**Kick-off: radio-controlled heavy-load skate, 20 t**

Machinery movers want to roll machine tools into place without a forklift or a winch. They take the set to a different factory every week, crane it out of a van, jack the machine up and drive it in while walking beside it. We will build 40 sets a year.

**What it must do**
- Carry 20 t, start on a 3 % slope and steer on the spot under load.
- Run at 5 m/min or more, and cover 200 m on one charge at full power.
- Keep every load face at the same height, no more than 200 mm, because the jacks lift little further. Machine undersides are flat, so nothing else may touch them.
- Carry safely on floors that are not quite flat.
- Suit machines whose supports at one end measure anywhere from 600 to 1400 mm over their outer edges.
- Clear the floor by at least 15 mm.
- Keep whatever drives it within 1.5 m by 1.5 m.
- Weigh no more than 500 kg in all, and take DIN 580 lifting eyes where a crane is needed.
- Run on 24 V, which the movers' chargers supply, and draw no more than 2.4 kW at rated drive power.
- Stop, and hold the load on the slope, at a stop button, at the transmitter's stop or when the signal is lost.

**Where it works**
Indoors on concrete, with oil, coolant and swarf about. Batteries are swapped by hand, without tools. Movers change worn running surfaces in their own workshop, without disconnecting the electrics.

**Cost and making**
This is a middle-priced product. Buyers compare it with hiring a forklift, but a breakdown under a machine costs them more than the skate. We are a machining and sheet-metal shop. We can't hot-cast elastomers, and our deburring tumbler takes nothing over 300 mm.

The designer's answer:

## What 20 t on 3 % asks for

The load is 200 kN, and the set itself adds about 4 kN. I allow 4 % rolling resistance at the start, so the pull is 204 × (0.04 + 0.03) = 14.3 kN. Steering on the spot also drags the treads sideways, and that calls for a short wheelbase.

## Three points, one of them driven

| Choice | Option | Result |
|---|---|---|
| Support | Four corner skates | A stiff machine on an uneven floor can rest on two diagonal corners, so each needs 100 kN |
| | **One driven unit and two passive skates** | Always 100 + 50 + 50 kN for a centred load |
| Steering | Separate steering motor | A third drive, which must still overcome the scrub |
| | **Speed difference under a free turntable** | Uses the two drive motors |
| Motors | In line with the rollers | About 1.69 m wide; the limit is 1.5 |
| | Right-angle, both pointing back | One gearbox lies upside down, its motor axis drops from 90 to 70 mm, and the 120 mm hood clears the floor by 10 |
| | **Right-angle, one forward and one back** | Two identical drives, one turned half round |
| Rollers | All keyed to the shaft | In a spin the inner ones, at 177 mm from the centre, must skid against the outer ones at 312 |
| | **Outer keyed, inner free** | Only the outer ones drive |
| Packs | In parallel | A full pack (29.4 V) charges an empty one (21 V) |
| | **One per drive** | They share the minus bar; diodes part them at the control feed |

The passive skates slide on a 1600 mm bar. Only the load joins them to the driven unit, so no cable runs to the rear.

## Drive: from 3.2 N m to the floor

Each side has a 24 V, 1000 W motor at 3000 rpm, a 160:1 right-angle planetary gearbox, and one 22-tooth pinion between two 30-tooth wheels. The whole ratio is 218.

- **Torque:** 3.2 × 218 × 0.85 × 0.97 = 575 N m a side. On 70 mm radius, both sides pull 16.4 kN against the 14.3 needed.
- **Speed:** 3000 / 218 × π × 0.14 = 6.0 m/min, and about 5.3 at 21 V.
- **Gearbox:** 3.2 × 160 × 0.85 = 435 N m, rated for 650. The peak allowed is 900, so by torque the controller could be set to double, 870.
- **Spin:** the shafts stand 77 mm either side of the centre. With a friction of 0.5 the scrub is 103 kN × 0.5 × 0.077 m = 4.0 kN m, and rolling drag adds about 1. The drives give 2 × 8.2 kN × 0.312 m = 5.1, and up to 1.8 times that at the peak allowed below.

When one roller loses the floor, a single wheel takes the whole torque. The tangential force is then 435 / 0.033 = 13.2 kN, more than the 9 kN radial load the gearbox allows. The pinion hub therefore runs in its own roller bearing in the gear case. That leaves the gearbox 5 kN, but 10 at double torque; so the controller must stay below 9 / 5 = 1.8 times.

## Sharing the load between the rollers

Each shaft carries one driven roller 105 wide and two free ones 53 wide. I estimate that the frame sags 0.7 mm between a shaft's bearings, which would load the inner rollers first. They are therefore 139.4 mm across, not 140. The driven rollers should then carry 52 % of the load, or 41 % at the worst tolerances. Starting on the slope needs a friction of 0.27, or 0.34 at worst.

The shaft is 60 mm across. Its weakest section is the 30 mm outer journal: 25 kN from the floor and 28 kN from the teeth, at double torque and with the side's other roller hanging free, give at most 53 kN × 10 mm / 2650 mm³ = 200 MPa, against a core yield of about 590; fatigue at the fillet is to be worked out. The wheel is cut on the shaft, which is case-hardened at that end.

## A frame that leaves room for the turntable

The shafts stop at two inner webs, so the turntable seat sinks between them. Webs and bridge are one milled block, so no weld moves the four inner bearing seats. Two 20 × 100 rails are bolted and pinned to it, and a gear case closes each end. At the rails' weakest section, beside the lead openings, 12.5 kN × 286 mm / 22 300 mm³ = 160 MPa, against a yield of about 345. If one roller of a side hangs free, 18.5 kN on one rail end gives at most 240.

The thrust bearing's rollers run at 85 mm radius, outside both shafts, so a load over one shaft doesn't tilt the turntable. A 40 mm king pin takes the traction.

## Passive skates

Each skate has two fixed pins with four rollers apiece. A pin carries 25 kN and sees 12.5 kN × (117 − 54) mm / 2640 mm³ = 298 MPa, and 596 with the skate's other pin hanging free. In 42CrMo4, with a yield of about 750, 63 kN on one skate would bend it; so it is of quenched and tempered 34CrNiMo6, whose 900 gives a margin of 1.5 under a centred load, and blackened, since zinc plating can make so strong a steel crack. With 75 kN on one skate that margin is used up. The manual therefore allows 60 kN on a skate, which leaves 900 / (596 × 60 / 50) = 1.26, and on the driven unit the 100 it is reckoned for. On the level, 20 t halfway to the turntable may then lie (60 − 50) / 200 = a twentieth of the skates' spacing off the middle: 17 mm at 600, 57 at 1400. The welded body varies by 2 mm either way, and shims take that up. Four screws clamp each skate to the bar and press it against one side of the windows, which keeps the skate square.

## Pieces and how they are made

At 40 sets a year, nearly everything is cut, bent or machined. Moulds are kept to the treads and one pad; we can't hot-cast, so a moulder must be found.

| Pieces | Material | Process, and what it asks |
|---|---|---|
| Centre block, gear cases | S355 | Milled from block; pockets open to a face |
| Rails, gear covers | S355 | Laser-cut, then milled or bored |
| Shafts, pinions | 16MnCr5 | Turned, hobbed, hardened, ground; hardened inside corners of 0.6 mm radius or more |
| Turntable seat and disc | S355 | Turned; fits cut in one chucking |
| King pin; rear pins | 42CrMo4; 34CrNiMo6 | Turned |
| Roller cores | C45 | Turned, knurled |
| Treads | TPU | Moulded on the core; 8 mm at most |
| Rear bushes, front spacers | 11SMnPb30 | Turned from tube |
| Adapters; motor plates | 6061-T6 | Milled; laser-cut and bored |
| Box spacers, divider, deck | 6061-T6 | Laser-cut |
| Boxes, lids, hoods, trays | DC01, 2 to 3 mm | Laser-cut, bent; boxes and hoods welded; inside radius equals thickness |
| Pack guides | POM | Milled |
| Skate tops, sides, collars | S355 | Laser-cut; tops and sides welded |
| Skate handles | S235 | Bent bar |
| Spacer bar | S355 | Sawn hollow section, galvanised |
| Turntable pad; skate pads | NBR | Transfer-moulded; laser-cut |

Gearboxes, motors, brakes, encoders, fans, bearings, seals, packs and, but for one circuit board, the electrics are bought. So is the transmitter, a loose item paired with the receiver: it has a stop button, a start key, and a lever each for speed and steering, both sprung to the middle.

## Power, leads and stopping

Two 24 V, 40 Ah packs hold 1920 Wh. At 2.4 kW that lasts 0.8 h, or about 250 m at the lowest speed. Their leads cross the frame in two tubes under the turntable. The right motor's cables run straight from the end of the control box. The left motor's loop over its gearbox and stay below 158 mm, clear of the machine.

The stop button, the transmitter's stop and a lost signal each open both channels of a safety relay, which takes the torque off, drops both contactors and closes the brakes. Each 4 N m brake holds 4 × 218 / 0.07 = 12.5 kN at the floor. The slope pulls 6.1 kN in all.

## Building it and changing a roller

Shafts, rollers and gear case are built as one unit for each side, slid into the frame and screwed on from outside. Then come the turntable, gearmotors, boxes, cables and lids.

To change a roller, the motor is laid aside on its cables and the case screws are undone. The closed case is drawn out by 25 mm with its gearbox, and the frame is lifted off with both boxes still wired.

## Check against the brief

| Target | Verdict |
|---|---|
| 20 t, start on 3 % | Torque met, 16.4 kN for 14.3; grip to be tested, above all on oil, and the driven treads changed if it is under 0.34; 20 t may lie no nearer to the turntable than halfway, and there no more than a twentieth of the skates' spacing off the middle |
| Steering on the spot | 5.1 kN m rated for about 5; to be tested |
| 5 m/min | Met at 24 V: 6.0; about 5.3 on an empty pack, to be tested |
| 200 m a charge | Met by calculation: about 250 |
| Equal load faces, 200 mm at most | Met unloaded: all at 180, and all else at 175 or lower; to be measured under load, as pads and treads give |
| Uneven floors | Met between the three supports; the rollers within each support don't equalise, so their shares are to be tested. A ridge that puts a skate's 60 kN on one pin's two inner rollers would bend it, at 30 kN × 90 mm / 2640 mm³ = 1023 MPa: the pin must be thicker or the 60 kN lower |
| Supports 600 to 1400 mm | Met in reach: 532 to 1600. Missed in stability: at 600, a weight halfway to the turntable can tip the machine when (600 − 266) / 4 = 84 mm off the middle on the level; across the 3 % slope, each metre of its height takes 30 off that. 20 t reach the skates' limit sooner: across that slope even when centred, if their weight lies 16.7 / 30 = 0.56 m high. So the set needs outriggers clamped to the machine's sides; their reach, weight and hold, and the load they must take off a skate, are to be worked out |
| 15 mm clearance | Met unloaded: 20 under the gear cases; a wear limit for the treads, to be worked out, must keep 15 under load |
| 1.5 × 1.5 m | Met: 1316 × 1141 over screw heads |
| 500 kg | The budget is 370; I expect nearer 410 without the outriggers. To be weighed with them |
| Lifting eyes | Met: four M10 threads on the driven unit, of about 290 kg; two eyes alone bear 340 with slings at 45°. The passive skates slide off their bar, so each takes an M8 eye in the middle of its top, through a hole in the pad, and is craned without the bar; it weighs about 54 kg, and the eye bears 140. All eyes must come out before loading |
| 24 V, 2.4 kW | Not shown: 2 × 48 A × 24 V, and 0.08 kW for control, make 2.38 by estimate, with no margin; to be measured, and the current limit lowered if it is over. Movers must be asked whether their chargers suit lithium packs of 29.4 V |
| Stop and hold | Brakes met, 25 kN for 6.1; tyre grip to be tested, and if it fails, the passive skates need brakes |
| Oil, coolant, swarf | Control box sealed; the heat this shuts in is to be measured. Missed for the battery box, open in front for quick swaps: swarf and coolant could short a pack. Its lid is bedded on sealant, but it needs a sealed flap with a hand catch; hinge, catch and seal, and room for the grips, which stand out by 3 mm, are to be worked out. Oil would weaken the brakes, so they have cover rings; the vented motor hoods are to be tested |
| Pack swap without tools | Met: a spring latch on each |
| Roller change without unwiring | Met in the layout, with a puller and a press for the inner bearings; to be tried |
| Middle price | Not costed; quotes are needed before release |

Three more points stay open. The 8 mm treads forgive little, and their life is to be tested. No scanner or bumper looks ahead, so the operator must; the transmitter's levers spring back, and the drive stops as soon as they are let go. Whether it needs a bumper too, a risk assessment must settle. If a drive fails under a machine, its brake has a hand release; towing is to be tried, and the life of teeth and bearings worked out. Edges of sheet parts too long for the tumbler are broken by hand.

The model that follows doesn't have the outriggers or the flap of the battery box yet. I won't release it before both are settled, and with them the thickness of the rear pins or the load allowed on a skate.

design.py (build123d, millimetres) builds the pieces and their assembly, and ends with product, the parts list, where each made piece names the folder of its shop programs. Its other words: bodies: what moves as one, the first standing still; joins: how the copies of a body hold; joints: a tree, each at 0 in the pose drawn; couples: gears, screws, belts and cables; rolls: how it runs on the floor; cables: drawn only; order: each copy with the way it comes from, and how far; show: about six seconds of the product at work; along: threaded on before the wire is fixed; carries: the load of its use; yearly: how many are made in a year; spec: the ratings, loads, sizes and flows of such a product; drives: what moves each axis; tools: tool points with their payload. Part 1 of 4:

FILE: design.py
"""Radio-controlled heavy-load skate, 20 t: a powered unit with a free turntable, and two passive skates on a spacer bar."""

import functools
import math

from build123d import *


# ---------------------------------------------------------------- main sizes
# x runs across the unit, y to the rear, z up from the floor; the turntable stands on the origin.
UNIT_WIDTH = 1312  # over the motor hoods
UNIT_LENGTH = 1132
LOAD_HEIGHT = 180
LEAD = 0.5  # lead-in chamfer of bores and spigots
EDGE_BREAK = 0.3  # of the cut edges that a hand meets: brushed on to sheet, plate and tube; where the chamfer mill cuts it, it is left undrawn
PITCH = {3: 0.5, 4: 0.7, 5: 0.8, 6: 1, 8: 1.25, 10: 1.5, 12: 1.75}  # ISO 261 coarse threads
CLEAR = {3: 3.4, 4: 4.5, 5: 5.5, 6: 6.6, 8: 9, 10: 11, 12: 13.5}  # ISO 273 clearance holes
SINK = 2.24  # ISO 10642 countersink, times the thread
SHEET_HOLE = 5  # for M4 in lids and hoods: takes up the scatter of the bends
CLINCH_HOLE, CLINCH_D, CLINCH_H, CLINCH_SHANK = 5.4, 7.9, 2, 0.9  # self-clinching nut M4, behind every screw that goes into sheet
SLIP = 0.02  # taken off a shaft that slides into its bore
JOURNAL_GRIP, SEAT_GRIP = 0.02, 0.02  # interference under a turning bearing ring: n6 on a shaft, N7 in a roller
DOWEL_GRIP = 0.02  # the hole in which a dowel stays is reamed so much under size

# Rollers
ROLLER_D = 140
AXLE_Z = ROLLER_D / 2
NARROW_D = 139.4  # of the free rollers, so that the driven ones keep their share of the load when the frame sags
REAR_AXLE_Z = NARROW_D / 2
NARROW_W = 53
WIDE_W = 105
ROLLER_GAP = 1.5
ROLLER_PITCH = NARROW_W + ROLLER_GAP
TREAD_EDGE = 3
CORE_D = 124  # leaves the thickest tread that moulds soundly
CORE_HOLES, CORE_HOLE_D, CORE_HOLE_R = 9, 20, 46  # lighten the wide cores; the keyway takes the place of one
CORE_HOLE_AT = [(CORE_HOLE_R * math.cos(2 * math.pi * k / CORE_HOLES), CORE_HOLE_R * math.sin(2 * math.pi * k / CORE_HOLES)) for k in range(1, CORE_HOLES)]
FRONT_BEARING = (60, 95, 18)  # 6012-2RS: bore, outside, width; bears 23 kN at rest, and gets 13 when its roller skids in a loaded turn
REAR_BEARING = (35, 72, 17)  # 6207-2RS, clearance C3 as both rings are pressed; bears 15 kN, and gets 9.5, or 11.4 with the 60 kN allowed on a skate
ROLLER_SEAT_L, ROLLER_SHOULDER = FRONT_BEARING[2], 4  # of both narrow cores
SPACER_L = NARROW_W - 2 * ROLLER_SEAT_L
RING_D, RING_PLAY = 68, 0.2  # spacers and gap rings of the front rollers, which bear on inner rings only
SPACER_RIM_W, SPACER_RIM_PLAY = 5, 0.5  # the rim centres a spacer in its core until the shaft is in
REAR_FLANGE_D = 44  # of the two bushes in a rear roller

# Spur stage: one pinion between the two wheels of a side
MODULE, PINION_TEETH, WHEEL_TEETH = 3, 22, 30
SHIFT = 0.5  # profile shift, outward on the pinion and inward on the wheels
CROWNING = 0.015  # of the wheels' flanks, which tilt by 0.03 over the face under full load; they are drawn straight
PRESSURE_ANGLE, BACKLASH, ROOT_RADIUS = 20, 0.1, 0.38 * MODULE
PINION_Z = 80
GEAR_CENTRES = MODULE * (PINION_TEETH + WHEEL_TEETH) / 2
SHAFT_Y = math.sqrt(GEAR_CENTRES**2 - (PINION_Z - AXLE_Z) ** 2)
SHAFT_CENTRES = [(-SHAFT_Y, AXLE_Z), (SHAFT_Y, AXLE_Z)]
GEARBOX_RATIO = 160  # 2.5:1 angle stage and 64:1 planetary

# Frame: two rails, bolted and dowelled to a centre block, and a gear case across each pair of rail ends
FRAME_Z0, FRAME_Z1 = 27, 127
FRAME_Y = 173
RAIL_T, RAIL_X = 20, 376
RAIL_Y = FRAME_Y - RAIL_T
WEB_X, WEB_T = 114, 25
WEB_SHOULDER, SHOULDER_BORE, WEB_LEAD = 3, 54, 1.5
BRIDGE_Z, BRIDGE_T = 85, 25
CONDUIT_D, CONDUIT_WALL, CONDUIT_PLAY, CONDUIT_SEAT = 28, 2, 0.5, 10  # shut in between two seats in the rails
CONDUIT_X, CONDUIT_Z = 75, 55
CONDUITS = [(-CONDUIT_X, CONDUIT_Z), (CONDUIT_X, CONDUIT_Z)]
DOWEL_Z, DOWEL_L, DOWEL_DEPTH = (FRAME_Z0 + FRAME_Z1) / 2, 30, 16  # dowels of rails and gear cases
RAIL_DOWEL_D, RAIL_THREAD, RAIL_HEAD_ROOM = 12, 23, 26  # the heads of the rail screws lie in holes of the box spacers
RAIL_DOWELS = [(s * (WEB_X + WEB_T / 2), DOWEL_Z) for s in (-1, 1)]
DIAMOND_LAND, DIAMOND_ANGLE, DIAMOND_LEAD = 2.5, 60, 1  # each rail has one round dowel and one diamond pin, whose lands stand up and down and leave the spacing free
RAIL_SCREWS = [(x, z + s * 24) for x, z in RAIL_DOWELS for s in (-1, 1)]
CASE_DOWEL_D, CASE_THREAD = 10, 23
# To change a roller, the motor is laid aside on its cables, the case screws are undone from outside, past the ears of the adapter,
# the closed gear case is drawn out by 25 with its gearbox, and the frame is lifted off it with both boxes on.
CASE_COUNTERBORE = (17, 14)  # for the heads of the case screws
CASE_DOWELS = [(s * (RAIL_Y + RAIL_T / 2), DOWEL_Z) for s in (-1, 1)]
CASE_SCREWS = [(y, z + s * 39) for y, z in CASE_DOWELS for s in (-1, 1)]

# Along a drive shaft, from the web outward
SHAFT_D, JOURNAL_D, SHAFT_L = FRONT_BEARING[0], 30, 300
SHAFT_BEARING = (JOURNAL_D, 62, 20)  # 22206, open to the grease of the gear case
WEB_BEARING = (*SHAFT_BEARING[:2], 25)  # its sealed, wider form
ABUTMENT_D, ABUTMENT_L, JOURNAL_R = 37, 1, 1  # bears on the inner ring of each
SHAFT_CLIP, SHAFT_GROOVE_W, SHAFT_CLIP_END = (57, 2, 5.8), 2.15, 4.5  # DIN 471 for 60: groove, thickness, width of the ring
INNER_BEARING_X = WEB_X + WEB_SHOULDER
BODY_X = INNER_BEARING_X + WEB_BEARING[2] + ABUTMENT_L
SHAFT_CLIP_X = BODY_X + SHAFT_CLIP_END
NARROW_X = SHAFT_CLIP_X + SHAFT_CLIP[1] + ROLLER_GAP
WIDE_X = NARROW_X + 2 * ROLLER_PITCH
LAND_D, LAND_X = 70, WIDE_X + WIDE_W + RING_PLAY  # stops the rollers; the lip seal runs on it
WHEEL_X, WHEEL_FACE = RAIL_X + 0.5, 25
OUTER_BEARING_X = WHEEL_X + WHEEL_FACE + ABUTMENT_L
END_PLAY = 0.5  # of shafts and rollers between their walls
SHAFT_X = (INNER_BEARING_X + OUTER_BEARING_X + SHAFT_BEARING[2] - SHAFT_L) / 2
CENTRE_DEPTH = 4  # 60 degree centre holes
KEYWAY = {18: (11, 7, 4.4, 0.5), 6: (6, 3.5, 2.8, 0.25), 5: (5, 3, 2.3, 0.25)}  # DIN 6885 by width: height, depth in shaft and in hub, edge
QUENCH_R = 0.6  # in every inside corner of a hardened gear
SHAFT_KEY_W, ROLLER_KEY_L = 18, 90
ROLLER_KEY_X = WIDE_X + WIDE_W / 2

# Gear case and its inner cover
CASE_X0, CASE_X1 = RAIL_X, 440
CASE_T = CASE_X1 - CASE_X0
CASE_EDGE, CASE_CORNER = 4, 8
HUMP_R, HUMP_T, HUMP_BLEND = 80, 46, 12
KEEL_Z, KEEL_Y0, KEEL_Y1 = 20, 125, 138  # shields the wheels from below
WHEEL_ROOM_D, PINION_ROOM_D, ROOM_BLEND = 94.5, 77, 11
ROOM_DEPTH = OUTER_BEARING_X + END_PLAY - CASE_X0
CASE_SEAT_DEPTH = ROOM_DEPTH + SHAFT_BEARING[2]
CASE_RELIEF = 6.5  # behind each bearing; the grease comes in here
ANVIL_HOLE = 16  # behind each shaft: an anvil backs its end while the web bearing is pressed on; the adapter's ear closes the hole
NIPPLE_X, NIPPLE_THREAD = 431, 8
GREASE_WAY, GREASE_WAY_D = 45, 5
VALVE_AT, VALVE_D, VALVE_PITCH, VALVE_THREAD = (112, 88), 8, 1, 10  # relief valve of the gear room: spent grease and warm air leave here, outboard
VALVE_L, VALVE_AF, VALVE_H, VALVE_ROOM = 6, 10, 9, 17  # it stands in a hole of the adapter's ear that takes a socket spanner
PILOT_D, PILOT_L = 86, 4  # adapter in the case
COVER_T, COVER_R, COVER_TOP = 8, 69, 125
GASKET_T, GASKET_FITTED = 1, 0.8
COVER_X = CASE_X0 - GASKET_FITTED - COVER_T
COVER_SCREW_R, COVER_SCREW_ANGLES, COVER_THREAD = 58, (55, 120, 225, 315), 13
COVER_HOLES = [(s * (SHAFT_Y + COVER_SCREW_R * math.cos(math.radians(a))), AXLE_Z + COVER_SCREW_R * math.sin(math.radians(a))) for s in (-1, 1) for a in COVER_SCREW_ANGLES]
SEAL = (LAND_D, 85, 7)  # DIN 3760 AS
SEAL_LIP_BORE, SEAL_SHOULDER = 79, COVER_T - SEAL[2]  # the shoulder is on the side of the rollers, so that the grease presses the seal on to it

# Adapter plate and gearbox
EAR_T, EAR_Y, EAR_TIP, EAR_CORNER = 10, 160, 58, 10
ADAPTER_T, ADAPTER_W, ADAPTER_H, ADAPTER_CORNER = 32, 120, 110, 10
EAR_HOLES = [(s * y, z) for s in (-1, 1) for y, z in ((149, 60), (149, 101), (108, 112))]
EAR_DOWELS = [(-94, 72), (94, 72)]
EAR_THREAD, EAR_DOWEL_D, EAR_DOWEL_L = 13, 8, 16
EAR_DOWEL_DEPTH = 8
EAR_DOWEL_HOLE = 8.2  # in the ears: the spigot centres the adapter, the dowels only clock it, and the grip of the screws takes the torque
GEARBOX_X = CASE_X1 + ADAPTER_T
GEARBOX_PILOT_D, GEARBOX_PILOT_L = 90, 20
GEARBOX_FLANGE, GEARBOX_FLANGE_T, GEARBOX_PCD, GEARBOX_THREAD = 102, 10, 120, 23
GEARBOX_HOLES = [(sx * GEARBOX_PCD / 8**0.5, sy * GEARBOX_PCD / 8**0.5) for sx in (-1, 1) for sy in (-1, 1)]
GEARBOX_STEPS = [(96, 26), (112, 62), (98, 74), (82, 108), (104, 160)]  # diameter, and its end from the flange
GEARBOX_CAP = (36, 1)  # sunk in the end of the angle head
SEAM, GEARBOX_SEAMS, INPUT_SEAM = 1, (35, 52), 110  # width and depth of the joints between the parts of the housing, and their places
GEARBOX_INPUT = [(56, 25), (72, 62), (100, 104), (100, 128), (88, 132), (88, 146)]  # diameter at each y
INPUT_FLANGE, INPUT_FLANGE_Y, INPUT_NECK_D = 90, (146, 172), 74
MOTOR_FLANGE, MOTOR_FLANGE_T = 120, 22
SPLINES, OUTPUT_D, SPLINE_D, SPLINE_W = 8, 32, 38, 6  # ISO 14, 8 x 32 x 38, centred on the minor diameter
SPLINE_TOOTH, SPLINE_GAP = SPLINE_W - 0.06, SPLINE_W + 0.06  # within d10 on the shaft, and H11 in a hub that is hardened after broaching
OUTPUT_COLLAR_D, OUTPUT_THREAD = 45, 28  # DIN 332 centre for this diameter, M12
PINION_X, PINION_L, PINION_FACE = WHEEL_X, 62, 27
# With the rated torque on one wheel, the teeth get 14 kN, the bearing beside them 19 and the gearbox 5; the peak doubles these.
PINION_BEARING = (50, 80, 23)  # NCF 3010, full of rollers, open to the grease; bears 98 kN at rest
PINION_SHOULDER_D, PINION_SHOULDER_L = 57, 2  # bears on its inner ring
PINION_BEARING_X = PINION_X + PINION_FACE + PINION_SHOULDER_L
PINION_SEAT_DEPTH = CASE_X1 - PINION_BEARING_X + END_PLAY
ADAPTER_BORE = PINION_BEARING[1] + 1  # the bearing goes in on the pinion
END_WASHER_D, END_WASHER_T = 44, 9
OUTPUT_END_X = PINION_X + END_WASHER_T + 0.5

# Motor, in its own frame: x inboard, y up, z along the shaft from the drive axis
MOTOR_X, MOTOR_Z = 580, 90
PLATE_Y, PLATE_T, PLATE_PLAY = 247, 20, 0.3
MOTOR_Y = PLATE_Y + PLATE_T
MOTOR_S, MOTOR_L, MOTOR_PILOT_D, MOTOR_PCD = 110, 203, 95, 130
MOTOR_HOLES = [(sx * MOTOR_PCD / 8**0.5, sy * MOTOR_PCD / 8**0.5) for sx in (-1, 1) for sy in (-1, 1)]
MOTOR_SHAFT_D, MOTOR_SHAFT_L, MOTOR_KEY_W, MOTOR_KEY_L, MOTOR_KEY_Y = 19, 65, 6, 32, 222
TAIL_D, TAIL_L, BRAKE_KEY_W, BRAKE_KEY_L = 14, 63, 5, 16
BRAKE_Y = MOTOR_Y + MOTOR_L
BRAKE_D, BRAKE_L, BRAKE_PCD, BRAKE_DISC, BRAKE_HUB_D, BRAKE_HUB_L = 87, 36.3, 72, 6, 24, 18
BRAKE_HOLES = [(BRAKE_PCD / 2 * math.cos(math.radians(a)), BRAKE_PCD / 2 * math.sin(math.radians(a))) for a in (90, 210, 330)]
ENCODER_D, ENCODER_L, ENCODER_HOLES = 42, 20, [(-27, 0), (27, 0)]
ENCODER_HUB_D, ENCODER_COLLAR, ENCODER_SOCKET = 22, 7, (8, 12)  # socket: half its width, its height above the brake
BRAKE_TERMINAL = (20, 44, 12, 30)  # from and to in x, from and to in z
TERMINAL_BOX_Z = (110, 160)
FAN_S, FAN_T, FAN_PITCH, FAN_BORE, FAN_HUB = 92, 25, 82.5, 88, 37  # 92 mm fan pattern
FAN_HOLES = [(sx * FAN_PITCH / 2, sy * FAN_PITCH / 2) for sx in (-1, 1) for sy in (-1, 1)]
THIN = 2  # hoods, lids and control box; every inside bend radius equals the thickness
CORNER_GAP = 0.3  # between two walls of a box or hood; the weld that closes it is left out
HOOD_Y, HOOD_W, HOOD_H = 260, 171, 120
HOOD_L = UNIT_LENGTH / 2 - HOOD_Y
HOOD_OUT = MOTOR_X - UNIT_WIDTH / 2
HOOD_IN = HOOD_OUT + HOOD_W
HOOD_SCREW_Y, HOOD_SCREW_Z = 11 - HOOD_H / 2, (28, 153, 278)
HOOD_TOP_SCREWS = [(s * 15, MOTOR_L / 2) for s in (-1, 1)]  # x, and z from the face of the motor, which carries the hood
MOTOR_PAD_W, MOTOR_PAD_Z, MOTOR_PAD_THREAD = 70, (70, MOTOR_L - 16), 10  # mounting face of the motor
VENT_D, VENT_STEP, VENT_R = 6, 8.5, 43
WINDOW_Z, WINDOW_W, WINDOW_H = 240, 26, 70  # over the hand release of the brake
RELEASE_W, RELEASE_T, RELEASE_DEPTH = 50, 4, 20  # its blade stands on edge at the far side of the window, and leaves 21 for the fingers
TRAY_FLANGE, TRAY_NOSE, TRAY_THREAD = 20, 11, 7.5
TRAY_SCREWS = [((HOOD_OUT + HOOD_IN) / 2 + s * 72, PLATE_Y + PLATE_T / 2 - HOOD_Y) for s in (-1, 1)]
TRAY_SLOTS, TRAY_SLOT_PITCH, TRAY_SLOT = 7, 16, (110, 7)  # cooling air inlet
ENTRY_X, ENTRY_Z, ENTRY_THREAD = 75, (117, 86, 54), (16, 20, 16)  # cable entries in the motor plate: encoder, power, brake
ENTRIES = [(ENTRY_X, z - MOTOR_Z, m) for z, m in zip(ENTRY_Z, ENTRY_THREAD)]
ENCODER_WAY, POWER_WAY, BRAKE_WAY = (y for _, y, _ in ENTRIES)
GLAND = {16: (19, 23, 8, 22, 5), 20: (25, 27, 13, 26, 6)}  # EN 62444 by thread: spanner, height, cable, locknut spanner and thickness
GLAND_THREAD = 8

# Turntable
TABLE_D, TABLE_T, TABLE_PAD_T = 250, 20, 10
TABLE_Z = LOAD_HEIGHT - TABLE_PAD_T - TABLE_T
GROOVE_PITCH, GROOVE_W, GROOVE_DEPTH, GROOVE_ANGLE = 22, 6, 3, 45
SEAT_Z, SEAT_D, SEAT_H = BRIDGE_Z + BRIDGE_T, 215, 32
SEAT_NECK_D, SEAT_GAP = 200, 2
SEAT_SPIGOT_D, SEAT_SPIGOT_L = 70, 23
SEAT_SCREW_R = 55  # inside the thrust bearing
SEAT_HOLES = [(SEAT_SCREW_R * math.cos(math.radians(a)), SEAT_SCREW_R * math.sin(math.radians(a))) for a in (45, 135, 225, 315)]
THRUST = (150, 190, 31)  # 81130; its rollers run outside the drive shafts, so that a load over one shaft doesn't tilt the turntable
THRUST_ROLLER, THRUST_ROLLERS = 12, 32
THRUST_Z = TABLE_Z - THRUST[2]
BUSH = (40, 44, 30)  # ISO 3547 wrapped bush
TABLE_SPIGOT_L, TABLE_HUB_D, TABLE_HUB_L, TABLE_SOCKET = 17, 70, 22, 1
KING_HEAD_D, KING_HEAD_T, KING_PLAY = 56, 8, 0.5
KING_Z = SEAT_Z - SEAT_SPIGOT_L - KING_PLAY - KING_HEAD_T

# Both boxes
BOX_SPACER_L, BOX_SPACER_T, BOX_SPACER_Z = 600, 8, (32, 134)
BOX_Y = FRAME_Y + BOX_SPACER_T
BOX_Z, BOX_TOP = 24, 140
BOX_H = BOX_TOP - THIN - BOX_Z
BOX_FLANGE, LID_LIP, LID_PLAY = 22, 10, 0.8
LID_SCREW_IN = 14
LIFT_X, LIFT_LID_HOLE = 203, 12  # M10 holes for DIN 580 lifting eyes
LIFT_BLOCK, LIFT_REBATE = (50, 46, 30), (21, 7)
LIFT_SCREW_X, LIFT_SCREW_Z = 15, 116
LIFT_HOLE_Y, LIFT_THREAD = 34, 18  # blind, so that nothing falls into the box
LIFT_BOSS_D = 17  # bears on the lid; round it the block lies lower, and takes the gasket of the control box
LIFT_SCREWS = [(s * LIFT_X + k * LIFT_SCREW_X, LIFT_SCREW_Z) for s in (-1, 1) for k in (-1, 1)]
FOOT_SCREWS = [(-285, 45), (285, 45)]
BOX_HOLES = LIFT_SCREWS + FOOT_SCREWS
BUSHING_HOLE, BUSHING_BORE, BUSHING_HEAD, BUSHING_L, BUSHING_BARB = 25, 19, 29, 9.5, 0.6  # guards the leads in the wall of the battery box
GROMMET_D, GROMMET_FLANGE, GROMMET_GRIP = 31, 2, 0.6  # seals them in the wall of the control box
BATTERY_LEAD = 8  # outside diameter
LEAD_STEP = BATTERY_LEAD + 1  # plus lies above minus in a conduit

# Battery box, from the middle of its back wall
# Its lid is bedded on sealant; the flap that its open front needs isn't drawn yet
BATTERY_W, BATTERY_L, BATTERY_T = 800, 372, 3
BATTERY_FRONT = THIN - BATTERY_L
BACK_FLANGE_X = 262  # stops short of the punch that bends the side walls
DIVIDER_T, DIVIDER_SCREW_Y, DIVIDER_THREAD = 8, (-60, -195, -330), 9.5
BATTERY_LID_SCREWS = [(s * (BATTERY_W / 2 - LID_SCREW_IN), y) for s in (-1, 1) for y in (-40, -190, -340)] + [(x, -LID_SCREW_IN) for x in (-250, -85, 85, 250)]
PACK_X, PACK_W, PACK_L, PACK_H = 208, 339, 290, 93
PACK_Y = -240  # its back face
PACK_RAMP = (6, 12)  # across and along, all round its back: leads it into the bay, and pushes the latch pin aside
PACK_PLAY = 1.5  # between its front and the latch pin
GRIP_X, GRIP_W, GRIP_H, GRIP_L = 80, 33, 50, 24
INDICATOR, INDICATOR_Z = (50, 14, 1), 55  # window of the charge indicator, sunk between the grips
GUIDE_L, GUIDE_W, GUIDE_H, GUIDE_WALL, GUIDE_FOOT, GUIDE_PLAY = 310, 42, 27, 8, 6, 0.5
GUIDE_SCREW_X, GUIDE_SCREW_Y, GUIDE_SCREW_Z = 27, (-125, 0, 125), 5  # the heads lie sunk, clear of the pack
GUIDE_SPOT_D = 10
GUIDE_RAMP = (5, 20)  # up and along, at both ends of the foot: lifts the pack in
GUIDE_X = PACK_W / 2 + GUIDE_PLAY + GUIDE_WALL
GUIDE_Y = PACK_Y - GUIDE_L / 2
BAY_Z = BOX_Z + BATTERY_T
GUIDE_HOLES = [(x + s * (GUIDE_X - GUIDE_SCREW_X), GUIDE_Y + y) for x in (-PACK_X, PACK_X) for s in (-1, 1) for y in GUIDE_SCREW_Y]
SOCKET_W, SOCKET_L, SOCKET_H, SOCKET_SCREW_X = 84, 34, 50, 54
INSERT, INSERT_FLOAT = (72, 22, 20), 1  # carries the pins; it floats so far each way in the socket
CONTACT_X, CONTACT_Z, CONTACT_D, CONTACT_L = 12, 58, 8, 20  # the live contacts lie sunk in the pack
FINDER_X, FINDER_D, FINDER_L, FINDER_NOSE = 28, 10, 32, 8  # plastic pins that find the pack first, and stop one that is upside down
FUNNEL = 1.5  # at the mouth of each hole in the pack
SOCKET_HOLES = [(x + s * SOCKET_SCREW_X, PACK_Y + SOCKET_L / 2) for x in (-PACK_X, PACK_X) for s in (-1, 1)]
PLUNGER_D, PLUNGER_PIN, PLUNGER_THREAD, PLUNGER_TRAVEL = 12, 6, 20, 6
PLUNGER_Y, PLUNGER_Z = PACK_Y - PACK_L - PACK_PLAY - PLUNGER_PIN / 2, 92

# Control box, from the middle of the frame on its front wall
# It is sealed against oil, coolant and swarf: end walls and rim strips are welded in tight, and the lid lies on a gasket and is screwed to closed nuts.
# Glands, aerial and panel units have their own sealing rings; the front wall is bedded on its spacer with sealant, and the deck screws are set with it
CONTROL_X0, CONTROL_X1, CONTROL_L = -586, 438, 230
LID_GASKET_T, LID_GASKET_FITTED, LID_GASKET_IN = 3, 2, 3  # closed-cell foam: as cut, as squeezed, and from the edge of the box
LID_STOP_D, LID_STOP_GRIP = 8, 0.3  # a ring round each lid screw sets the squeeze; the gasket grips it, so that it stays on the lid
CLOSED_NUT_L, CLOSED_NUT_D, CLOSED_NUT_THREAD = 8, 5.6, 5.5
RIM_Z = BOX_TOP - THIN - LID_GASKET_FITTED
CONTROL_H = RIM_Z - BOX_Z
RIM_W, RIM_L = BOX_FLANGE - THIN, CONTROL_L - 2 * BOX_FLANGE  # a strip at each end closes the rim between the flanges
RIM_SCREW_X, RIM_SCREW_Y = LID_SCREW_IN - THIN, 67  # from the end wall, and from the middle
FLANGE_SCREWS = [(CONTROL_X0 + 29 + k * 138, y) for k in range(8) for y in (LID_SCREW_IN, CONTROL_L - LID_SCREW_IN)]
CONTROL_LID_SCREWS = FLANGE_SCREWS + [(x, CONTROL_L / 2 + s * RIM_SCREW_Y) for x in (CONTROL_X0 + LID_SCREW_IN, CONTROL_X1 - LID_SCREW_IN) for s in (-1, 1)]
CONTROL_LIFT_HOLES = [(s * LIFT_X, THIN + LIFT_HOLE_Y) for s in (-1, 1)]
FRONT_GLANDS = [(-520, ENTRY_Z[0], 16), (-498, 97, 20), (-520, 80, 16)]  # x, z, thread
AERIAL_AT = (-520, 48)
AERIAL_FOOT, AERIAL_STUB = (22, 8), (14, 60)  # diameter, and its end from the wall; the stub holds the helix clear of the steel
END_GLAND_Y = 204
END_GLANDS = [(END_GLAND_Y, z, m) for z, m in zip(ENTRY_Z, ENTRY_THREAD)]
PANEL_HOLE = 22.3  # IEC 60947-5-1
STOP_AT, KEY_AT, START_AT, LAMP_AT, BUZZER_AT, GAUGE_AT = (205, 106), (272, 105), (232, 54), (278, 56), (330, 82), (378, 85)  # y, z on the left end
DECK_X, DECK_Y, DECK_T, DECK_MIDDLE = (-520, 428), (242, 388), 6, 322
DECK_Z = BOX_Z + THIN + DECK_T
DECK_SCREWS = [(x, y) for x in (-300, -125, 180) for y in (250, 380)]
PLUS_Y, MINUS_Y, PACKS_Y = 362, 282, 336  # lines of the studs: switched plus, minus, and plus from the packs
CONTROLLER_AT, CONTROLLER, CONTROLLER_HOLES = [(345, DECK_MIDDLE), (-433, DECK_MIDDLE)], (160, 114, 55), [(sx * 72, sy * 46) for sx in (-1, 1) for sy in (-1, 1)]
MOTOR_PLUG, SIGNAL_PLUG_Y, PLUG_L, STUD_D, STUD_H = (-45, 42), 19, 6, 14, 10
FUSE_STUD_Y = 26
TAP_X, TAP_W, TAP_Y = -13, 8, (14, 38)  # beside the outgoing stud: the small fuse of the control feed
FUSE_AT, FUSE, FUSE_HOLES = [(s * CONDUIT_X, PACKS_Y - FUSE_STUD_Y) for s in (1, -1)], (34, 80, 22), [(0, -48), (0, 48)]
CONTACTOR_AT, CONTACTOR, CONTACTOR_HOLES = [(s * 28, (PLUS_Y + PACKS_Y) / 2) for s in (1, -1)], (44, 48, CONTROLLER[2]), [(0, -31), (0, 31)]
BUSBAR_AT, BUSBAR, BUSBAR_HOLES, BUSBAR_STUD_X = (0, MINUS_Y), (52, 28, 14), [(-34, 0), (34, 0)], 15
RELAY_AT, RELAY, RELAY_HOLES, RELAY_PLUG = (138, DECK_MIDDLE), (80, 99, 22.5), [(0, -57), (0, 57)], (20, 16)  # safety relay
RECEIVER_AT, RECEIVER, RECEIVER_HOLES = (222, DECK_MIDDLE), (76, 104, 36), [(0, -59), (0, 59)]
CONVERTER_AT, CONVERTER, CONVERTER_HOLES, CONVERTER_PLUG_Y = (-334, DECK_MIDDLE), (36, 90, 36), [(0, -50), (0, 50)], 23  # makes the 24 V of the control rail
AERIAL_PLUG, RECEIVER_PLUG_Y = (-22, 16), -16
BOARD_AT, BOARD, BOARD_HOLES = (-205, DECK_MIDDLE), (150, 90, 1.6), [(sx * 70, sy * 40) for sx in (-1, 1) for sy in (-1, 1)] + [(0, -24), (0, 24)]
TERMINALS = {  # on the board: the way that each block faces, and its place along that edge
    "lamp": ((0, -1), -56), "key": ((0, -1), -42), "start": ((0, -1), -28), "left brake": ((0, -1), -6), "stop": ((0, -1), 18), "right brake": ((0, -1), 44),
    "buzzer": ((0, 1), -58), "gauge": ((0, 1), -43), "safety relay": ((0, 1), -15), "right contactor": ((0, 1), 19), "left contactor": ((0, 1), 36), "supply": ((0, 1), 55),
    "left controller": ((-1, 0), SIGNAL_PLUG_Y), "right controller": ((1, 0), SIGNAL_PLUG_Y), "receiver": ((1, 0), RECEIVER_PLUG_Y), "converter": ((-1, 0), -20),
}
TERMINAL_INSET, TERMINAL_PITCH = 1.5, 5.08
STANDOFF_H = 10


def spread(centres, holes):
    return [(x + u, y + v) for x, y in centres for u, v in holes]


DEVICE_HOLES = [*spread(CONTROLLER_AT, CONTROLLER_HOLES), *spread(FUSE_AT, FUSE_HOLES), *spread(CONTACTOR_AT, CONTACTOR_HOLES),
                *spread([BUSBAR_AT], BUSBAR_HOLES), *spread([RELAY_AT], RELAY_HOLES), *spread([RECEIVER_AT], RECEIVER_HOLES), *spread([CONVERTER_AT], CONVERTER_HOLES)]
STANDOFF_HOLES = spread([BOARD_AT], BOARD_HOLES)
DEVICE_FOOT = 4

# Rear axle
REAR_Y, SKATE_X = 930, 432
SKATE_W, SKATE_L, SKATE_TOP_T, SKATE_PAD_T, SKATE_CORNER = 266, 275, 15, 5, 3
SKATE_TOP_Z = LOAD_HEIGHT - SKATE_PAD_T - SKATE_TOP_T
SKATE_EYE, SKATE_EYE_ROOM = 8, 30  # thread for a DIN 580 lifting eye, and the hole in the pad that lets it down on to the steel
SIDE_T, SIDE_Z, SIDE_CORNER = 15, 32, 6
REAR_GAP = 1
REAR_PITCH = NARROW_W + REAR_GAP
# The welded body holds its width to 2 either way. Shims take that up: one inside and two outside at each end of a pin, more or fewer as the body comes out.
SHIM, SHIMS_OUTSIDE = (30, 42, 1), 2  # DIN 988: bore, outside, thickness
SIDE_X = 2 * REAR_PITCH + SHIM[2] + END_PLAY  # inner face
REAR_AXLE_Y, REAR_PIN_D = 103, 30
AXLE_PLAY = 0.2  # in the axle holes, which are bored before welding; two mandrels through them line the sides up in the jig
CLIP, CLIP_GROOVE_W, PIN_END = (28.6, 1.5, 3.5), 1.6, 3  # DIN 471 for 30: groove, thickness, width of the ring
CLIP_PLAY = 0.3  # a side; beyond it the pin shares the thrust of the rollers between both sides
BAR_L, BAR_W, BAR_H, BAR_WALL, BAR_R, BAR_Z = 1600, 50, 100, 4, 8, 97  # EN 10219 hollow section
BAR_PLAY = 0.8  # a side: more than the tolerance of the section, with its zinc
# Each side is welded to the top with fillets of leg 7: inside all along, outside from each end to 5 short of the collar's channel. The beads are left out
COLLAR_T, COLLAR_W, COLLAR_H, COLLAR_CORNER = 12, 78, 124, 3
CHANNEL_DEPTH, CHANNEL_PLAY = 3.5, 0.2  # the collar lies in a channel of the side, whose walls take the push of the bar
COLLAR_X = SIDE_X + SIDE_T - CHANNEL_DEPTH
COLLAR_HOLES = [(-32, -52), (32, 52)]  # from the middle of the bar; tapped in the side after welding
# All four clamp screws of a skate press from the rear, and lay the bar against the front of both windows, square to the rollers.
CLAMP_D, CLAMP_L, CLAMP_Z = 8, 12, (-38, 38)  # near the corners, where the bar is stiff
HANDLE_D, HANDLE_W, HANDLE_OUT, HANDLE_R, HANDLE_DROOP = 10, 198, 34, 14, 8

ON = (Align.CENTER, Align.CENTER, Align.MIN)
CUT = Mode.SUBTRACT


# ---------------------------------------------------------------- features that many pieces share
def disc(d, z0, z1, mode=Mode.ADD):
    with Locations((0, 0, z0)):
        Cylinder(d / 2, z1 - z0, align=ON, mode=mode)


def block(x0, x1, y0, y1, z0, z1, mode=Mode.ADD):
    with Locations(((x0 + x1) / 2, (y0 + y1) / 2, (z0 + z1) / 2)):
        Box(abs(x1 - x0), abs(y1 - y0), abs(z1 - z0), mode=mode)


def rims(builder, *circles):
    """The round edges of these (diameter, z)."""
    return [e for e in builder.edges().filter_by(GeomType.CIRCLE) for d, z in circles if abs(2 * e.radius - d) < 1e-3 and abs(e.bounding_box().min.Z - z) < 1e-3 and e.bounding_box().size.Z < 1e-3]


def at(x, y, z, way=(0, 0, 1), across=None):
    """A place whose z points along way."""
    return Location(Plane((x, y, z), across or ((0, 1, 0) if way[0] else (1, 0, 0)), way))


X, Y, Z, NX, NY, NZ = (1, 0, 0), (0, 1, 0), (0, 0, 1), (-1, 0, 0), (0, -1, 0), (0, 0, -1)


def drill(places, d, depth):
    """Holes that go in against the z of each place."""
    with Locations(*places):
        disc(d, -depth, 0, CUT)


def tap(places, d, depth):
    """Blind threads, drilled three pitches deeper."""
    drill(places, d, depth)
    drill(places, round(d - PITCH[d] + 0.01, 1), depth + 3 * PITCH[d])


def countersink(places, d, depth):
    drill(places, CLEAR[d], depth)
    with Locations(*places):
        Cone(CLEAR[d] / 2, SINK * d / 2, (SINK * d - CLEAR[d]) / 2, align=(Align.CENTER, Align.CENTER, Align.MAX), mode=CUT)


def funnel(places, d, size):
    """A lead-in at the mouth of each hole."""
    with Locations(*places):
        Cone(d / 2, d / 2 + size, size, align=(Align.CENTER, Align.CENTER, Align.MAX), mode=CUT)


def hub_keyway(bore, width, z0, z1):
    block(0, bore / 2 + KEYWAY[width][2], -width / 2, width / 2, z0, z1, CUT)


def spline_outline(minor, major, width):
    with BuildSketch(mode=Mode.PRIVATE) as outline:
        with PolarLocations(major / 4, SPLINES):
            RectangleRounded(major / 2, width, QUENCH_R)
        Circle(minor / 2)
    return outline.sketch


def shaft_keyway(d, width, length, z):
    with BuildPart(mode=Mode.PRIVATE) as slot:
        with BuildSketch():
            SlotOverall(length, width)
        extrude(amount=KEYWAY[width][0])
        fillet(slot.edges().group_by(Axis.Z)[0], KEYWAY[width][3])
    add(key_place(d, width, z) * slot.part, mode=CUT)


def key_place(d, width, z):
    return at(d / 2 - KEYWAY[width][1], 0, z, X, Z)


def ring(bore, d, length, edge=0.3):
    with BuildPart() as part:
        disc(d, 0, length)
        disc(bore, 0, length, CUT)
        if edge:
            chamfer(part.edges().filter_by(GeomType.CIRCLE), edge)
    return part.part


def bent_section(path, t):
    """Sheet of thickness t on the left of path, which turns left by right angles."""
    ways = [(Vector(b) - Vector(a)).normalized() for a, b in zip(path, path[1:])]
    lefts = [Vector(-w.Y, w.X) * t for w in ways]
    inner = [Vector(p) + s for p, s in zip(path, [lefts[0], *(a + b for a, b in zip(lefts, lefts[1:])), lefts[-1]])]
    with BuildSketch(mode=Mode.PRIVATE) as section:
        Polygon(*path, *[(p.X, p.Y) for p in reversed(inner)], align=None)
        for corners, radius in ((inner[1:-1], t), (path[1:-1], 2 * t)):
            fillet([v for v in section.vertices() if any((Vector(v) - Vector(c)).length < 1e-6 for c in corners)], radius)
    return section.sketch


def break_cut_edges(builder, t, size):
    """Both edges of every long cut in a bent sheet of thickness t; a size of 0 leaves the piece as the laser cuts it."""
    cuts = [f for f in builder.faces().filter_by(GeomType.PLANE) if 20 * t * t < f.area < t * f.outer_wire().length / 2]
    if size:
        chamfer([e for f in cuts for e in f.edges() if e.length > t + 1e-3], size)


def gear_outline(teeth, shift):
    """Hobbed involute teeth, one of them on +x."""
    r, angle, step = MODULE * teeth / 2, math.radians(PRESSURE_ANGLE), 2 * math.pi / teeth
    deep, half = (1.25 - shift) * MODULE - ROOT_RADIUS, math.pi * MODULE / 4 + shift * MODULE * math.tan(angle) - BACKLASH / 2
    aside = math.pi * MODULE / 2 - half - deep * math.tan(angle) - ROOT_RADIUS / math.cos(angle)
    root = []  # (radius, angle from the middle of the tooth), as the hob's corner leaves it
    for g in (math.radians(a) for a in (0, 20, 38, 52, 62, 90 - PRESSURE_ANGLE)):
        u, v = deep * math.tan(g) + ROOT_RADIUS * math.sin(g), r - deep - ROOT_RADIUS * math.cos(g)
        root.append((math.hypot(u, v), step / 2 - math.atan2(u, v) + (deep * math.tan(g) - aside) / r))
    flank = [root[-1]]
    for f in (0.1, 0.3, 0.5, 0.75, 1):
        radius = root[-1][0] + f * (r + (1 + shift) * MODULE - root[-1][0])
        lean = math.acos(r * math.cos(angle) / radius)
        flank.append((radius, half / r + math.tan(angle) - angle - math.tan(lean) + lean))

    def point(radius, turn):
        return radius * math.cos(turn), radius * math.sin(turn)

    with BuildSketch(mode=Mode.PRIVATE) as outline:
        with BuildLine():
            for a in (k * step for k in range(teeth)):
                for side in (-1, 1):
                    Spline(*[point(radius, a + side * turn) for radius, turn in root])
                    Spline(*[point(radius, a + side * turn) for radius, turn in flank])
                ThreePointArc(*[point(flank[-1][0], a + side * flank[-1][1]) for side in (-1, 0, 1)])
                ThreePointArc(*[point(root[0][0], a + turn) for turn in (root[0][1], step / 2, step - root[0][1])])
        make_face()
    return outline.sketch


# ---------------------------------------------------------------- frame
def make_frame_rail():
    """Lies flat; y is the height above the floor, and the top face is the outer one."""
    with BuildPart() as rail:
        block(-RAIL_X, RAIL_X, FRAME_Z0, FRAME_Z1, 0, RAIL_T)
        drill([at(x, z, RAIL_T) for x, z in CONDUITS], CONDUIT_D - 2 * CONDUIT_WALL, RAIL_T)
        drill([at(x, z, 0, NZ) for x, z in CONDUITS], CONDUIT_D + CONDUIT_PLAY, CONDUIT_SEAT)
        drill([at(x, z, RAIL_T) for x, z in BOX_HOLES], 8, RAIL_T)  # M8
        drill([at(x, z, RAIL_T) for x, z in RAIL_SCREWS], CLEAR[12], RAIL_T)
        drill([at(x, z, RAIL_T) for x, z in RAIL_DOWELS], RAIL_DOWEL_D, RAIL_T)  # H7
        funnel([at(x, z, 0, NZ) for x, z in RAIL_DOWELS], RAIL_DOWEL_D, 1)
        tap([at(math.copysign(RAIL_X, y), z, RAIL_T / 2, (math.copysign(1, y), 0, 0)) for y, z in CASE_SCREWS], 10, CASE_THREAD)
        drill([at(s * RAIL_X, DOWEL_Z, RAIL_T / 2, (s, 0, 0)) for s in (-1, 1)], CASE_DOWEL_D - DOWEL_GRIP, DOWEL_DEPTH + 1)
    return rail.part


def make_centre_block():
    """Both webs and the bridge between them, in one piece; it stands as in the frame."""
    face = WEB_X + WEB_T
    seats = [at(s * face, y, z, (s, 0, 0)) for s in (-1, 1) for y, z in SHAFT_CENTRES]
    with BuildPart() as centre:
        block(-face, face, -RAIL_Y, RAIL_Y, FRAME_Z0, FRAME_Z1)
        for z0, z1 in ((FRAME_Z0, BRIDGE_Z), (SEAT_Z, FRAME_Z1)):
            block(-WEB_X, WEB_X, -RAIL_Y, RAIL_Y, z0, z1, CUT)
        drill(seats, SHOULDER_BORE, WEB_T + 1)
        drill(seats, WEB_BEARING[1], WEB_T - WEB_SHOULDER)  # H7
        funnel(seats, WEB_BEARING[1], WEB_LEAD)
        disc(SEAT_SPIGOT_D, BRIDGE_Z, SEAT_Z, CUT)  # H7
        chamfer(rims(centre, (SEAT_SPIGOT_D, SEAT_Z)), LEAD)
        drill([at(x, y, SEAT_Z) for x, y in SEAT_HOLES], 10, BRIDGE_T)  # M10
        for s in (-1, 1):
            tap([at(x, s * RAIL_Y, z, (0, s, 0)) for x, z in RAIL_SCREWS], 12, RAIL_THREAD)
            drill([at(x, s * RAIL_Y, z, (0, s, 0)) for x, z in RAIL_DOWELS], RAIL_DOWEL_D - DOWEL_GRIP, DOWEL_DEPTH + 1)
    return centre.part


def diamond_outline():
    """The four flats of a diamond pin, run on past its lands to their corners."""
    slope = math.tan(math.radians(DIAMOND_ANGLE / 2))
    x = DIAMOND_LAND / 2 + slope * math.sqrt((RAIL_DOWEL_D - SLIP) ** 2 - DIAMOND_LAND**2) / 2
    with BuildSketch(mode=Mode.PRIVATE) as outline:
        Polygon((x, 0), (0, x / slope), (-x, 0), (0, -x / slope), align=None)
    return outline.sketch


def make_diamond_pin():
    """The shank is pressed into the centre block; the lands of the head lie on y."""
    head = RAIL_DOWEL_D - SLIP
    with BuildPart() as pin:
        disc(head, DOWEL_DEPTH, DOWEL_L)
        chamfer(rims(pin, (head, DOWEL_L)), DIAMOND_LEAD)
        extrude(diamond_outline(), DOWEL_L, dir=Z, mode=Mode.INTERSECT)
        disc(RAIL_DOWEL_D, 0, DOWEL_DEPTH)
        chamfer(rims(pin, (RAIL_DOWEL_D, 0)), DIAMOND_LEAD)
    return pin.part


CONDUIT_L = 2 * (RAIL_Y + CONDUIT_SEAT - CONDUIT_PLAY)


def make_cable_conduit():
    return ring(CONDUIT_D - 2 * CONDUIT_WALL, CONDUIT_D, CONDUIT_L, 0)


# ---------------------------------------------------------------- turntable
def make_turntable_seat():
    top, floor, lip = TABLE_Z - SEAT_GAP - SEAT_Z, THRUST_Z - SEAT_Z, BUSH[2] - SEAT_SPIGOT_L
    with BuildPart() as seat:
        disc(SEAT_D, 0, SEAT_H)
        disc(SEAT_NECK_D, SEAT_H, top)  # carries the V-ring
        disc(SEAT_SPIGOT_D - 2 * SLIP, -SEAT_SPIGOT_L, 0)
        disc(THRUST[1] + 1, floor, top, CUT)
        disc(BUSH[1], -SEAT_SPIGOT_L, lip, CUT)  # H7
        disc(BUSH[0] + 1.5, lip, floor, CUT)
        chamfer(rims(seat, (SEAT_D, 0), (SEAT_D, SEAT_H), (SEAT_NECK_D, top), (SEAT_SPIGOT_D - 2 * SLIP, -SEAT_SPIGOT_L), (THRUST[1] + 1, top), (BUSH[1], -SEAT_SPIGOT_L)), 1)
        drill([at(x, y, floor) for x, y in SEAT_HOLES], CLEAR[10], floor)
    return seat.part


def make_turntable_disc():
    with BuildPart() as table:
        disc(TABLE_D, 0, TABLE_T)
        disc(THRUST[0] - SLIP, -TABLE_SPIGOT_L, 0)  # h6; centres shaft washer and cage
        disc(TABLE_HUB_D, -TABLE_HUB_L, 0)
        disc(BUSH[0], -TABLE_HUB_L, TABLE_SOCKET, CUT)  # H7 for the king pin
        disc(12, TABLE_SOCKET, TABLE_T, CUT)  # M12
        chamfer(rims(table, (TABLE_D, 0), (TABLE_D, TABLE_T), (THRUST[0] - SLIP, -TABLE_SPIGOT_L), (TABLE_HUB_D, -TABLE_HUB_L), (BUSH[0], -TABLE_HUB_L)), 1)
    return table.part


def make_king_pin():
    """Takes the traction; its head keeps the turntable from lifting."""
    length, d = TABLE_Z + TABLE_SOCKET - KING_Z, BUSH[0] - 2 * SLIP
    with BuildPart() as pin:
        disc(KING_HEAD_D, 0, KING_HEAD_T)
        disc(d, KING_HEAD_T, length)
        disc(CLEAR[12], 0, length, CUT)
        chamfer(rims(pin, (d, length), (KING_HEAD_D, 0)), 1)
    return pin.part


def make_turntable_pad():
    lines = 2 * int(TABLE_D / GROOVE_PITCH / 2 + 0.25)
    with BuildPart() as pad:
        disc(TABLE_D, 0, TABLE_PAD_T)
        for turn in (GROOVE_ANGLE, -GROOVE_ANGLE):
            with Locations(Location((0, 0, TABLE_PAD_T), (0, 0, turn))):
                with GridLocations(GROOVE_PITCH, 0, lines, 1):
                    Box(GROOVE_W, 2 * TABLE_D, 2 * GROOVE_DEPTH, mode=CUT)
    return pad.part


# ---------------------------------------------------------------- rollers and shafts
def narrow_core(bearing):
    seat = bearing[1] - SEAT_GRIP
    with BuildPart() as core:
        disc(CORE_D, 0, NARROW_W)
        disc(bearing[1] - 2 * ROLLER_SHOULDER, 0, NARROW_W, CUT)
        disc(seat, 0, ROLLER_SEAT_L, CUT)
        disc(seat, NARROW_W - ROLLER_SEAT_L, NARROW_W, CUT)
        chamfer(rims(core, (seat, 0), (seat, NARROW_W)), LEAD)
    return core.part


def make_front_core():
    return narrow_core(FRONT_BEARING)


def make_roller_core():
    return narrow_core(REAR_BEARING)


def make_wide_core():
    with BuildPart() as core:
        disc(CORE_D, 0, WIDE_W)
        disc(SHAFT_D, 0, WIDE_W, CUT)  # H7
        chamfer(rims(core, (SHAFT_D, 0), (SHAFT_D, WIDE_W)), LEAD)
        hub_keyway(SHAFT_D, SHAFT_KEY_W, 0, WIDE_W)
        with Locations(*CORE_HOLE_AT):
            disc(CORE_HOLE_D, 0, WIDE_W, CUT)
    return core.part


def tread(d, width):
    """Polyurethane of 93 Shore A, bonded to its core, whose rim is diamond-knurled, phosphated and primed."""
    with BuildPart() as tyre:
        disc(d, 0, width)
        fillet(tyre.edges().filter_by(GeomType.CIRCLE), TREAD_EDGE)
        disc(CORE_D, 0, width, CUT)
    return tyre.part


def make_roller_tread():
    return tread(NARROW_D, NARROW_W)


def make_wide_tread():
    return tread(ROLLER_D, WIDE_W)


def make_drive_shaft():
    """The spur wheel is cut on the shaft."""
    start, groove, land, wheel = (x - SHAFT_X for x in (BODY_X, SHAFT_CLIP_X, LAND_X, WHEEL_X))
    end, journal, body = wheel + WHEEL_FACE, JOURNAL_D + JOURNAL_GRIP, SHAFT_D - SLIP
    with BuildPart() as shaft:
        disc(journal, 0, SHAFT_L)
        disc(ABUTMENT_D, start - ABUTMENT_L, end + ABUTMENT_L)
        disc(body, start, land)
        disc(LAND_D, land, wheel)
        chamfer(rims(shaft, (journal, 0), (journal, SHAFT_L), (body, start), (LAND_D, land)), 1)
        extrude(Plane.XY.offset(wheel) * gear_outline(WHEEL_TEETH, -SHIFT), WHEEL_FACE, dir=Z)
        fillet(rims(shaft, (journal, start - ABUTMENT_L), (journal, end + ABUTMENT_L)), JOURNAL_R)
        fillet(rims(shaft, (ABUTMENT_D, start), (body, land), (LAND_D, wheel), (ABUTMENT_D, end)), QUENCH_R)
        add(Pos(0, 0, groove) * ring(SHAFT_CLIP[0], RING_D, SHAFT_GROOVE_W, 0), mode=CUT)
        with Locations(at(0, 0, 0), at(0, 0, SHAFT_L, NZ)):
            Cone(CENTRE_DEPTH * math.tan(math.radians(30)), 0, CENTRE_DEPTH, align=ON, mode=CUT)
        shaft_keyway(SHAFT_D, SHAFT_KEY_W, ROLLER_KEY_L, ROLLER_KEY_X - SHAFT_X)
    return shaft.part

def make_front_spacer():
    bore, rim = SHAFT_D + RING_PLAY, FRONT_BEARING[1] - 2 * (ROLLER_SHOULDER + SPACER_RIM_PLAY)
    with BuildPart() as spacer:
        disc(RING_D, 0, SPACER_L)
        disc(rim, (SPACER_L - SPACER_RIM_W) / 2, (SPACER_L + SPACER_RIM_W) / 2)
        disc(bore, 0, SPACER_L, CUT)
        chamfer(rims(spacer, *[(d, z) for d in (bore, RING_D) for z in (0, SPACER_L)], *[(rim, (SPACER_L + s * SPACER_RIM_W) / 2) for s in (-1, 1)]), LEAD)
    return spacer.part


def make_gap_ring():
    return ring(SHAFT_D + 2 * RING_PLAY, RING_D, ROLLER_GAP, 0)


def make_rear_bush():
    """Pressed into an inner ring. The two of a roller meet in its middle and their flanges keep it from its neighbours, so that no part is loose."""
    d, length = REAR_BEARING[0] + JOURNAL_GRIP, REAR_PITCH / 2
    with BuildPart() as bush:
        disc(REAR_FLANGE_D, 0, length - SPACER_L / 2 - REAR_BEARING[2])
        disc(d, 0, length)
        disc(REAR_PIN_D, 0, length, CUT)  # H8
        chamfer(rims(bush, (d, length), (REAR_PIN_D, length)), LEAD)
        chamfer(rims(bush, (REAR_PIN_D, 0)), 1)
    return bush.part


# ---------------------------------------------------------------- spur stage
def make_pinion():
    """Its hub runs in a bearing of the gear case."""
    hub, shoulder = PINION_BEARING[0] + JOURNAL_GRIP, PINION_FACE + PINION_SHOULDER_L
    with BuildPart() as pinion:
        extrude(gear_outline(PINION_TEETH, SHIFT), PINION_FACE, dir=Z)
        disc(PINION_SHOULDER_D, PINION_FACE, shoulder)
        disc(hub, shoulder, PINION_L)  # n6
        disc(OUTPUT_D, 0, PINION_L, CUT)  # H7
        disc(END_WASHER_D + 1, 0, END_WASHER_T, CUT)
        fillet(rims(pinion, (PINION_SHOULDER_D, PINION_FACE), (hub, shoulder), (END_WASHER_D + 1, END_WASHER_T)), QUENCH_R)
        chamfer(rims(pinion, (OUTPUT_D, PINION_L)), LEAD)
        chamfer(rims(pinion, (hub, PINION_L)), 1)
        extrude(spline_outline(OUTPUT_D - 1, SPLINE_D, SPLINE_GAP), PINION_L, dir=Z, mode=CUT)
    return pinion.part


def make_end_washer():
    with BuildPart() as washer:
        disc(END_WASHER_D, 0, END_WASHER_T)
        chamfer(washer.edges().filter_by(GeomType.CIRCLE), LEAD)
        countersink([at(0, 0, END_WASHER_T)], 12, END_WASHER_T)
    return washer.part


def blend(sketch, radius, test):
    fillet([v for v in sketch.vertices() if test(abs(v.X), v.Y)], radius)


def case_outline(humps):
    """x is the distance from the middle of the frame, y the height above the floor."""
    with BuildSketch(mode=Mode.PRIVATE) as outline:
        with Locations((0, (FRAME_Z0 + FRAME_Z1) / 2)):
            RectangleRounded(2 * FRAME_Y, FRAME_Z1 - FRAME_Z0, CASE_EDGE)
        if humps:
            with Locations(*SHAFT_CENTRES):
                Circle(HUMP_R)
            with Locations((0, FRAME_Z0)):
                Rectangle(4 * FRAME_Y, 2 * HUMP_R, align=(Align.CENTER, Align.MAX), mode=CUT)
            Polygon((-KEEL_Y1, FRAME_Z0), (-KEEL_Y0, KEEL_Z), (KEEL_Y0, KEEL_Z), (KEEL_Y1, FRAME_Z0), align=None)
            blend(outline, HUMP_BLEND, lambda y, z: (abs(z - FRAME_Z1) < 0.01 or z < FRAME_Z0 + 0.01) and y < KEEL_Y1 + 0.01)
    return outline.sketch


def gear_room():
    with BuildSketch(mode=Mode.PRIVATE) as room:
        with Locations(*SHAFT_CENTRES):
            Circle(WHEEL_ROOM_D / 2)
        with Locations((0, PINION_Z)):
            Circle(PINION_ROOM_D / 2)
        blend(room, ROOM_BLEND, lambda y, z: y < PINION_ROOM_D / 2 and abs(z - PINION_Z) > 5)
    return room.sketch


def cover_outline():
    with BuildSketch(mode=Mode.PRIVATE) as outline:
        with Locations(*SHAFT_CENTRES):
            Circle(COVER_R)
        with Locations((0, KEEL_Z)):
            Rectangle(2 * SHAFT_Y, COVER_TOP - KEEL_Z, align=(Align.CENTER, Align.MIN))
            Rectangle(4 * FRAME_Y, COVER_R, align=(Align.CENTER, Align.MAX), mode=CUT)
    return outline.sketch


def make_gear_case():
    """Open toward the rollers at z = 0. It is packed with grease and vented by a relief valve; adapter plate and gearbox are set on with flange sealant."""
    nipples = [at(y, FRAME_Z1, NIPPLE_X - CASE_X0, Y) for y, _ in SHAFT_CENTRES]
    with BuildPart() as case:
        extrude(case_outline(True), HUMP_T, dir=Z)
        extrude(case_outline(False), CASE_T, dir=Z)
        with BuildSketch(Plane.XZ) as plan:
            Rectangle(2 * FRAME_Y, CASE_T, align=(Align.CENTER, Align.MIN))
            fillet(plan.vertices().group_by(Axis.Y)[-1], CASE_CORNER)
        extrude(amount=LOAD_HEIGHT, dir=Y, mode=Mode.INTERSECT)
        extrude(gear_room(), ROOM_DEPTH, dir=Z, mode=CUT)
        with Locations(*SHAFT_CENTRES):
            disc(SHAFT_BEARING[1], 0, CASE_SEAT_DEPTH, CUT)  # H7
            disc(SHOULDER_BORE, 0, CASE_SEAT_DEPTH + CASE_RELIEF, CUT)
            disc(ANVIL_HOLE, 0, CASE_T, CUT)
        with Locations((0, PINION_Z)):
            disc(PINION_ROOM_D, 0, CASE_T, CUT)
            disc(PINION_BEARING[1], CASE_T - PINION_SEAT_DEPTH, CASE_T, CUT)  # H7
            disc(PILOT_D, CASE_T - PILOT_L - 1, CASE_T, CUT)  # H7
        chamfer(rims(case, (SHAFT_BEARING[1], ROOM_DEPTH), (PILOT_D, CASE_T), (PINION_BEARING[1], CASE_T - PILOT_L - 1)), LEAD)
        drill([at(*VALVE_AT, CASE_T)], VALVE_D - VALVE_PITCH, CASE_T - ROOM_DEPTH)
        drill([at(*VALVE_AT, CASE_T)], VALVE_D, VALVE_THREAD)  # M8 x 1
        tap([at(y, z, 0, NZ) for y, z in COVER_HOLES], 5, COVER_THREAD)
        tap([at(y, z, CASE_T) for y, z in EAR_HOLES], 8, EAR_THREAD)
        drill([at(y, z, CASE_T) for y, z in EAR_DOWELS], EAR_DOWEL_D - DOWEL_GRIP, EAR_DOWEL_DEPTH)
        drill([at(y, z, CASE_T) for y, z in CASE_SCREWS], CLEAR[10], CASE_T)
        drill([at(y, z, CASE_T) for y, z in CASE_SCREWS], *CASE_COUNTERBORE)
        drill([at(y, z, 0, NZ) for y, z in CASE_DOWELS], CASE_DOWEL_D, DOWEL_DEPTH)  # H7
        funnel([at(y, z, 0, NZ) for y, z in CASE_DOWELS], CASE_DOWEL_D, 1)
        tap(nipples, 6, NIPPLE_THREAD)
        with Locations(*nipples):  # each way opens into the relief behind its bearing
            add(revolved((0, 0), (0, -GREASE_WAY - 0.3 * GREASE_WAY_D), (GREASE_WAY_D / 2, -GREASE_WAY), (GREASE_WAY_D / 2, 0)), mode=CUT)
    return case.part


def make_gear_cover():
    """z = 0 faces the rollers."""
    with BuildPart() as cover:
        extrude(cover_outline(), COVER_T, dir=Z)
        with Locations(*SHAFT_CENTRES):
            disc(SEAL_LIP_BORE, 0, COVER_T, CUT)
            disc(SEAL[1], SEAL_SHOULDER, COVER_T, CUT)  # H8
        chamfer(rims(cover, (SEAL[1], COVER_T)), LEAD)
        countersink([at(y, z, 0, NZ) for y, z in COVER_HOLES], 5, COVER_T)
    return cover.part


def make_cover_gasket():
    with BuildPart() as gasket:
        extrude(cover_outline(), GASKET_T, dir=Z)
        extrude(gear_room(), GASKET_T, dir=Z, mode=CUT)
        drill([at(y, z, GASKET_T) for y, z in COVER_HOLES], CLEAR[5], GASKET_T)
    return gasket.part
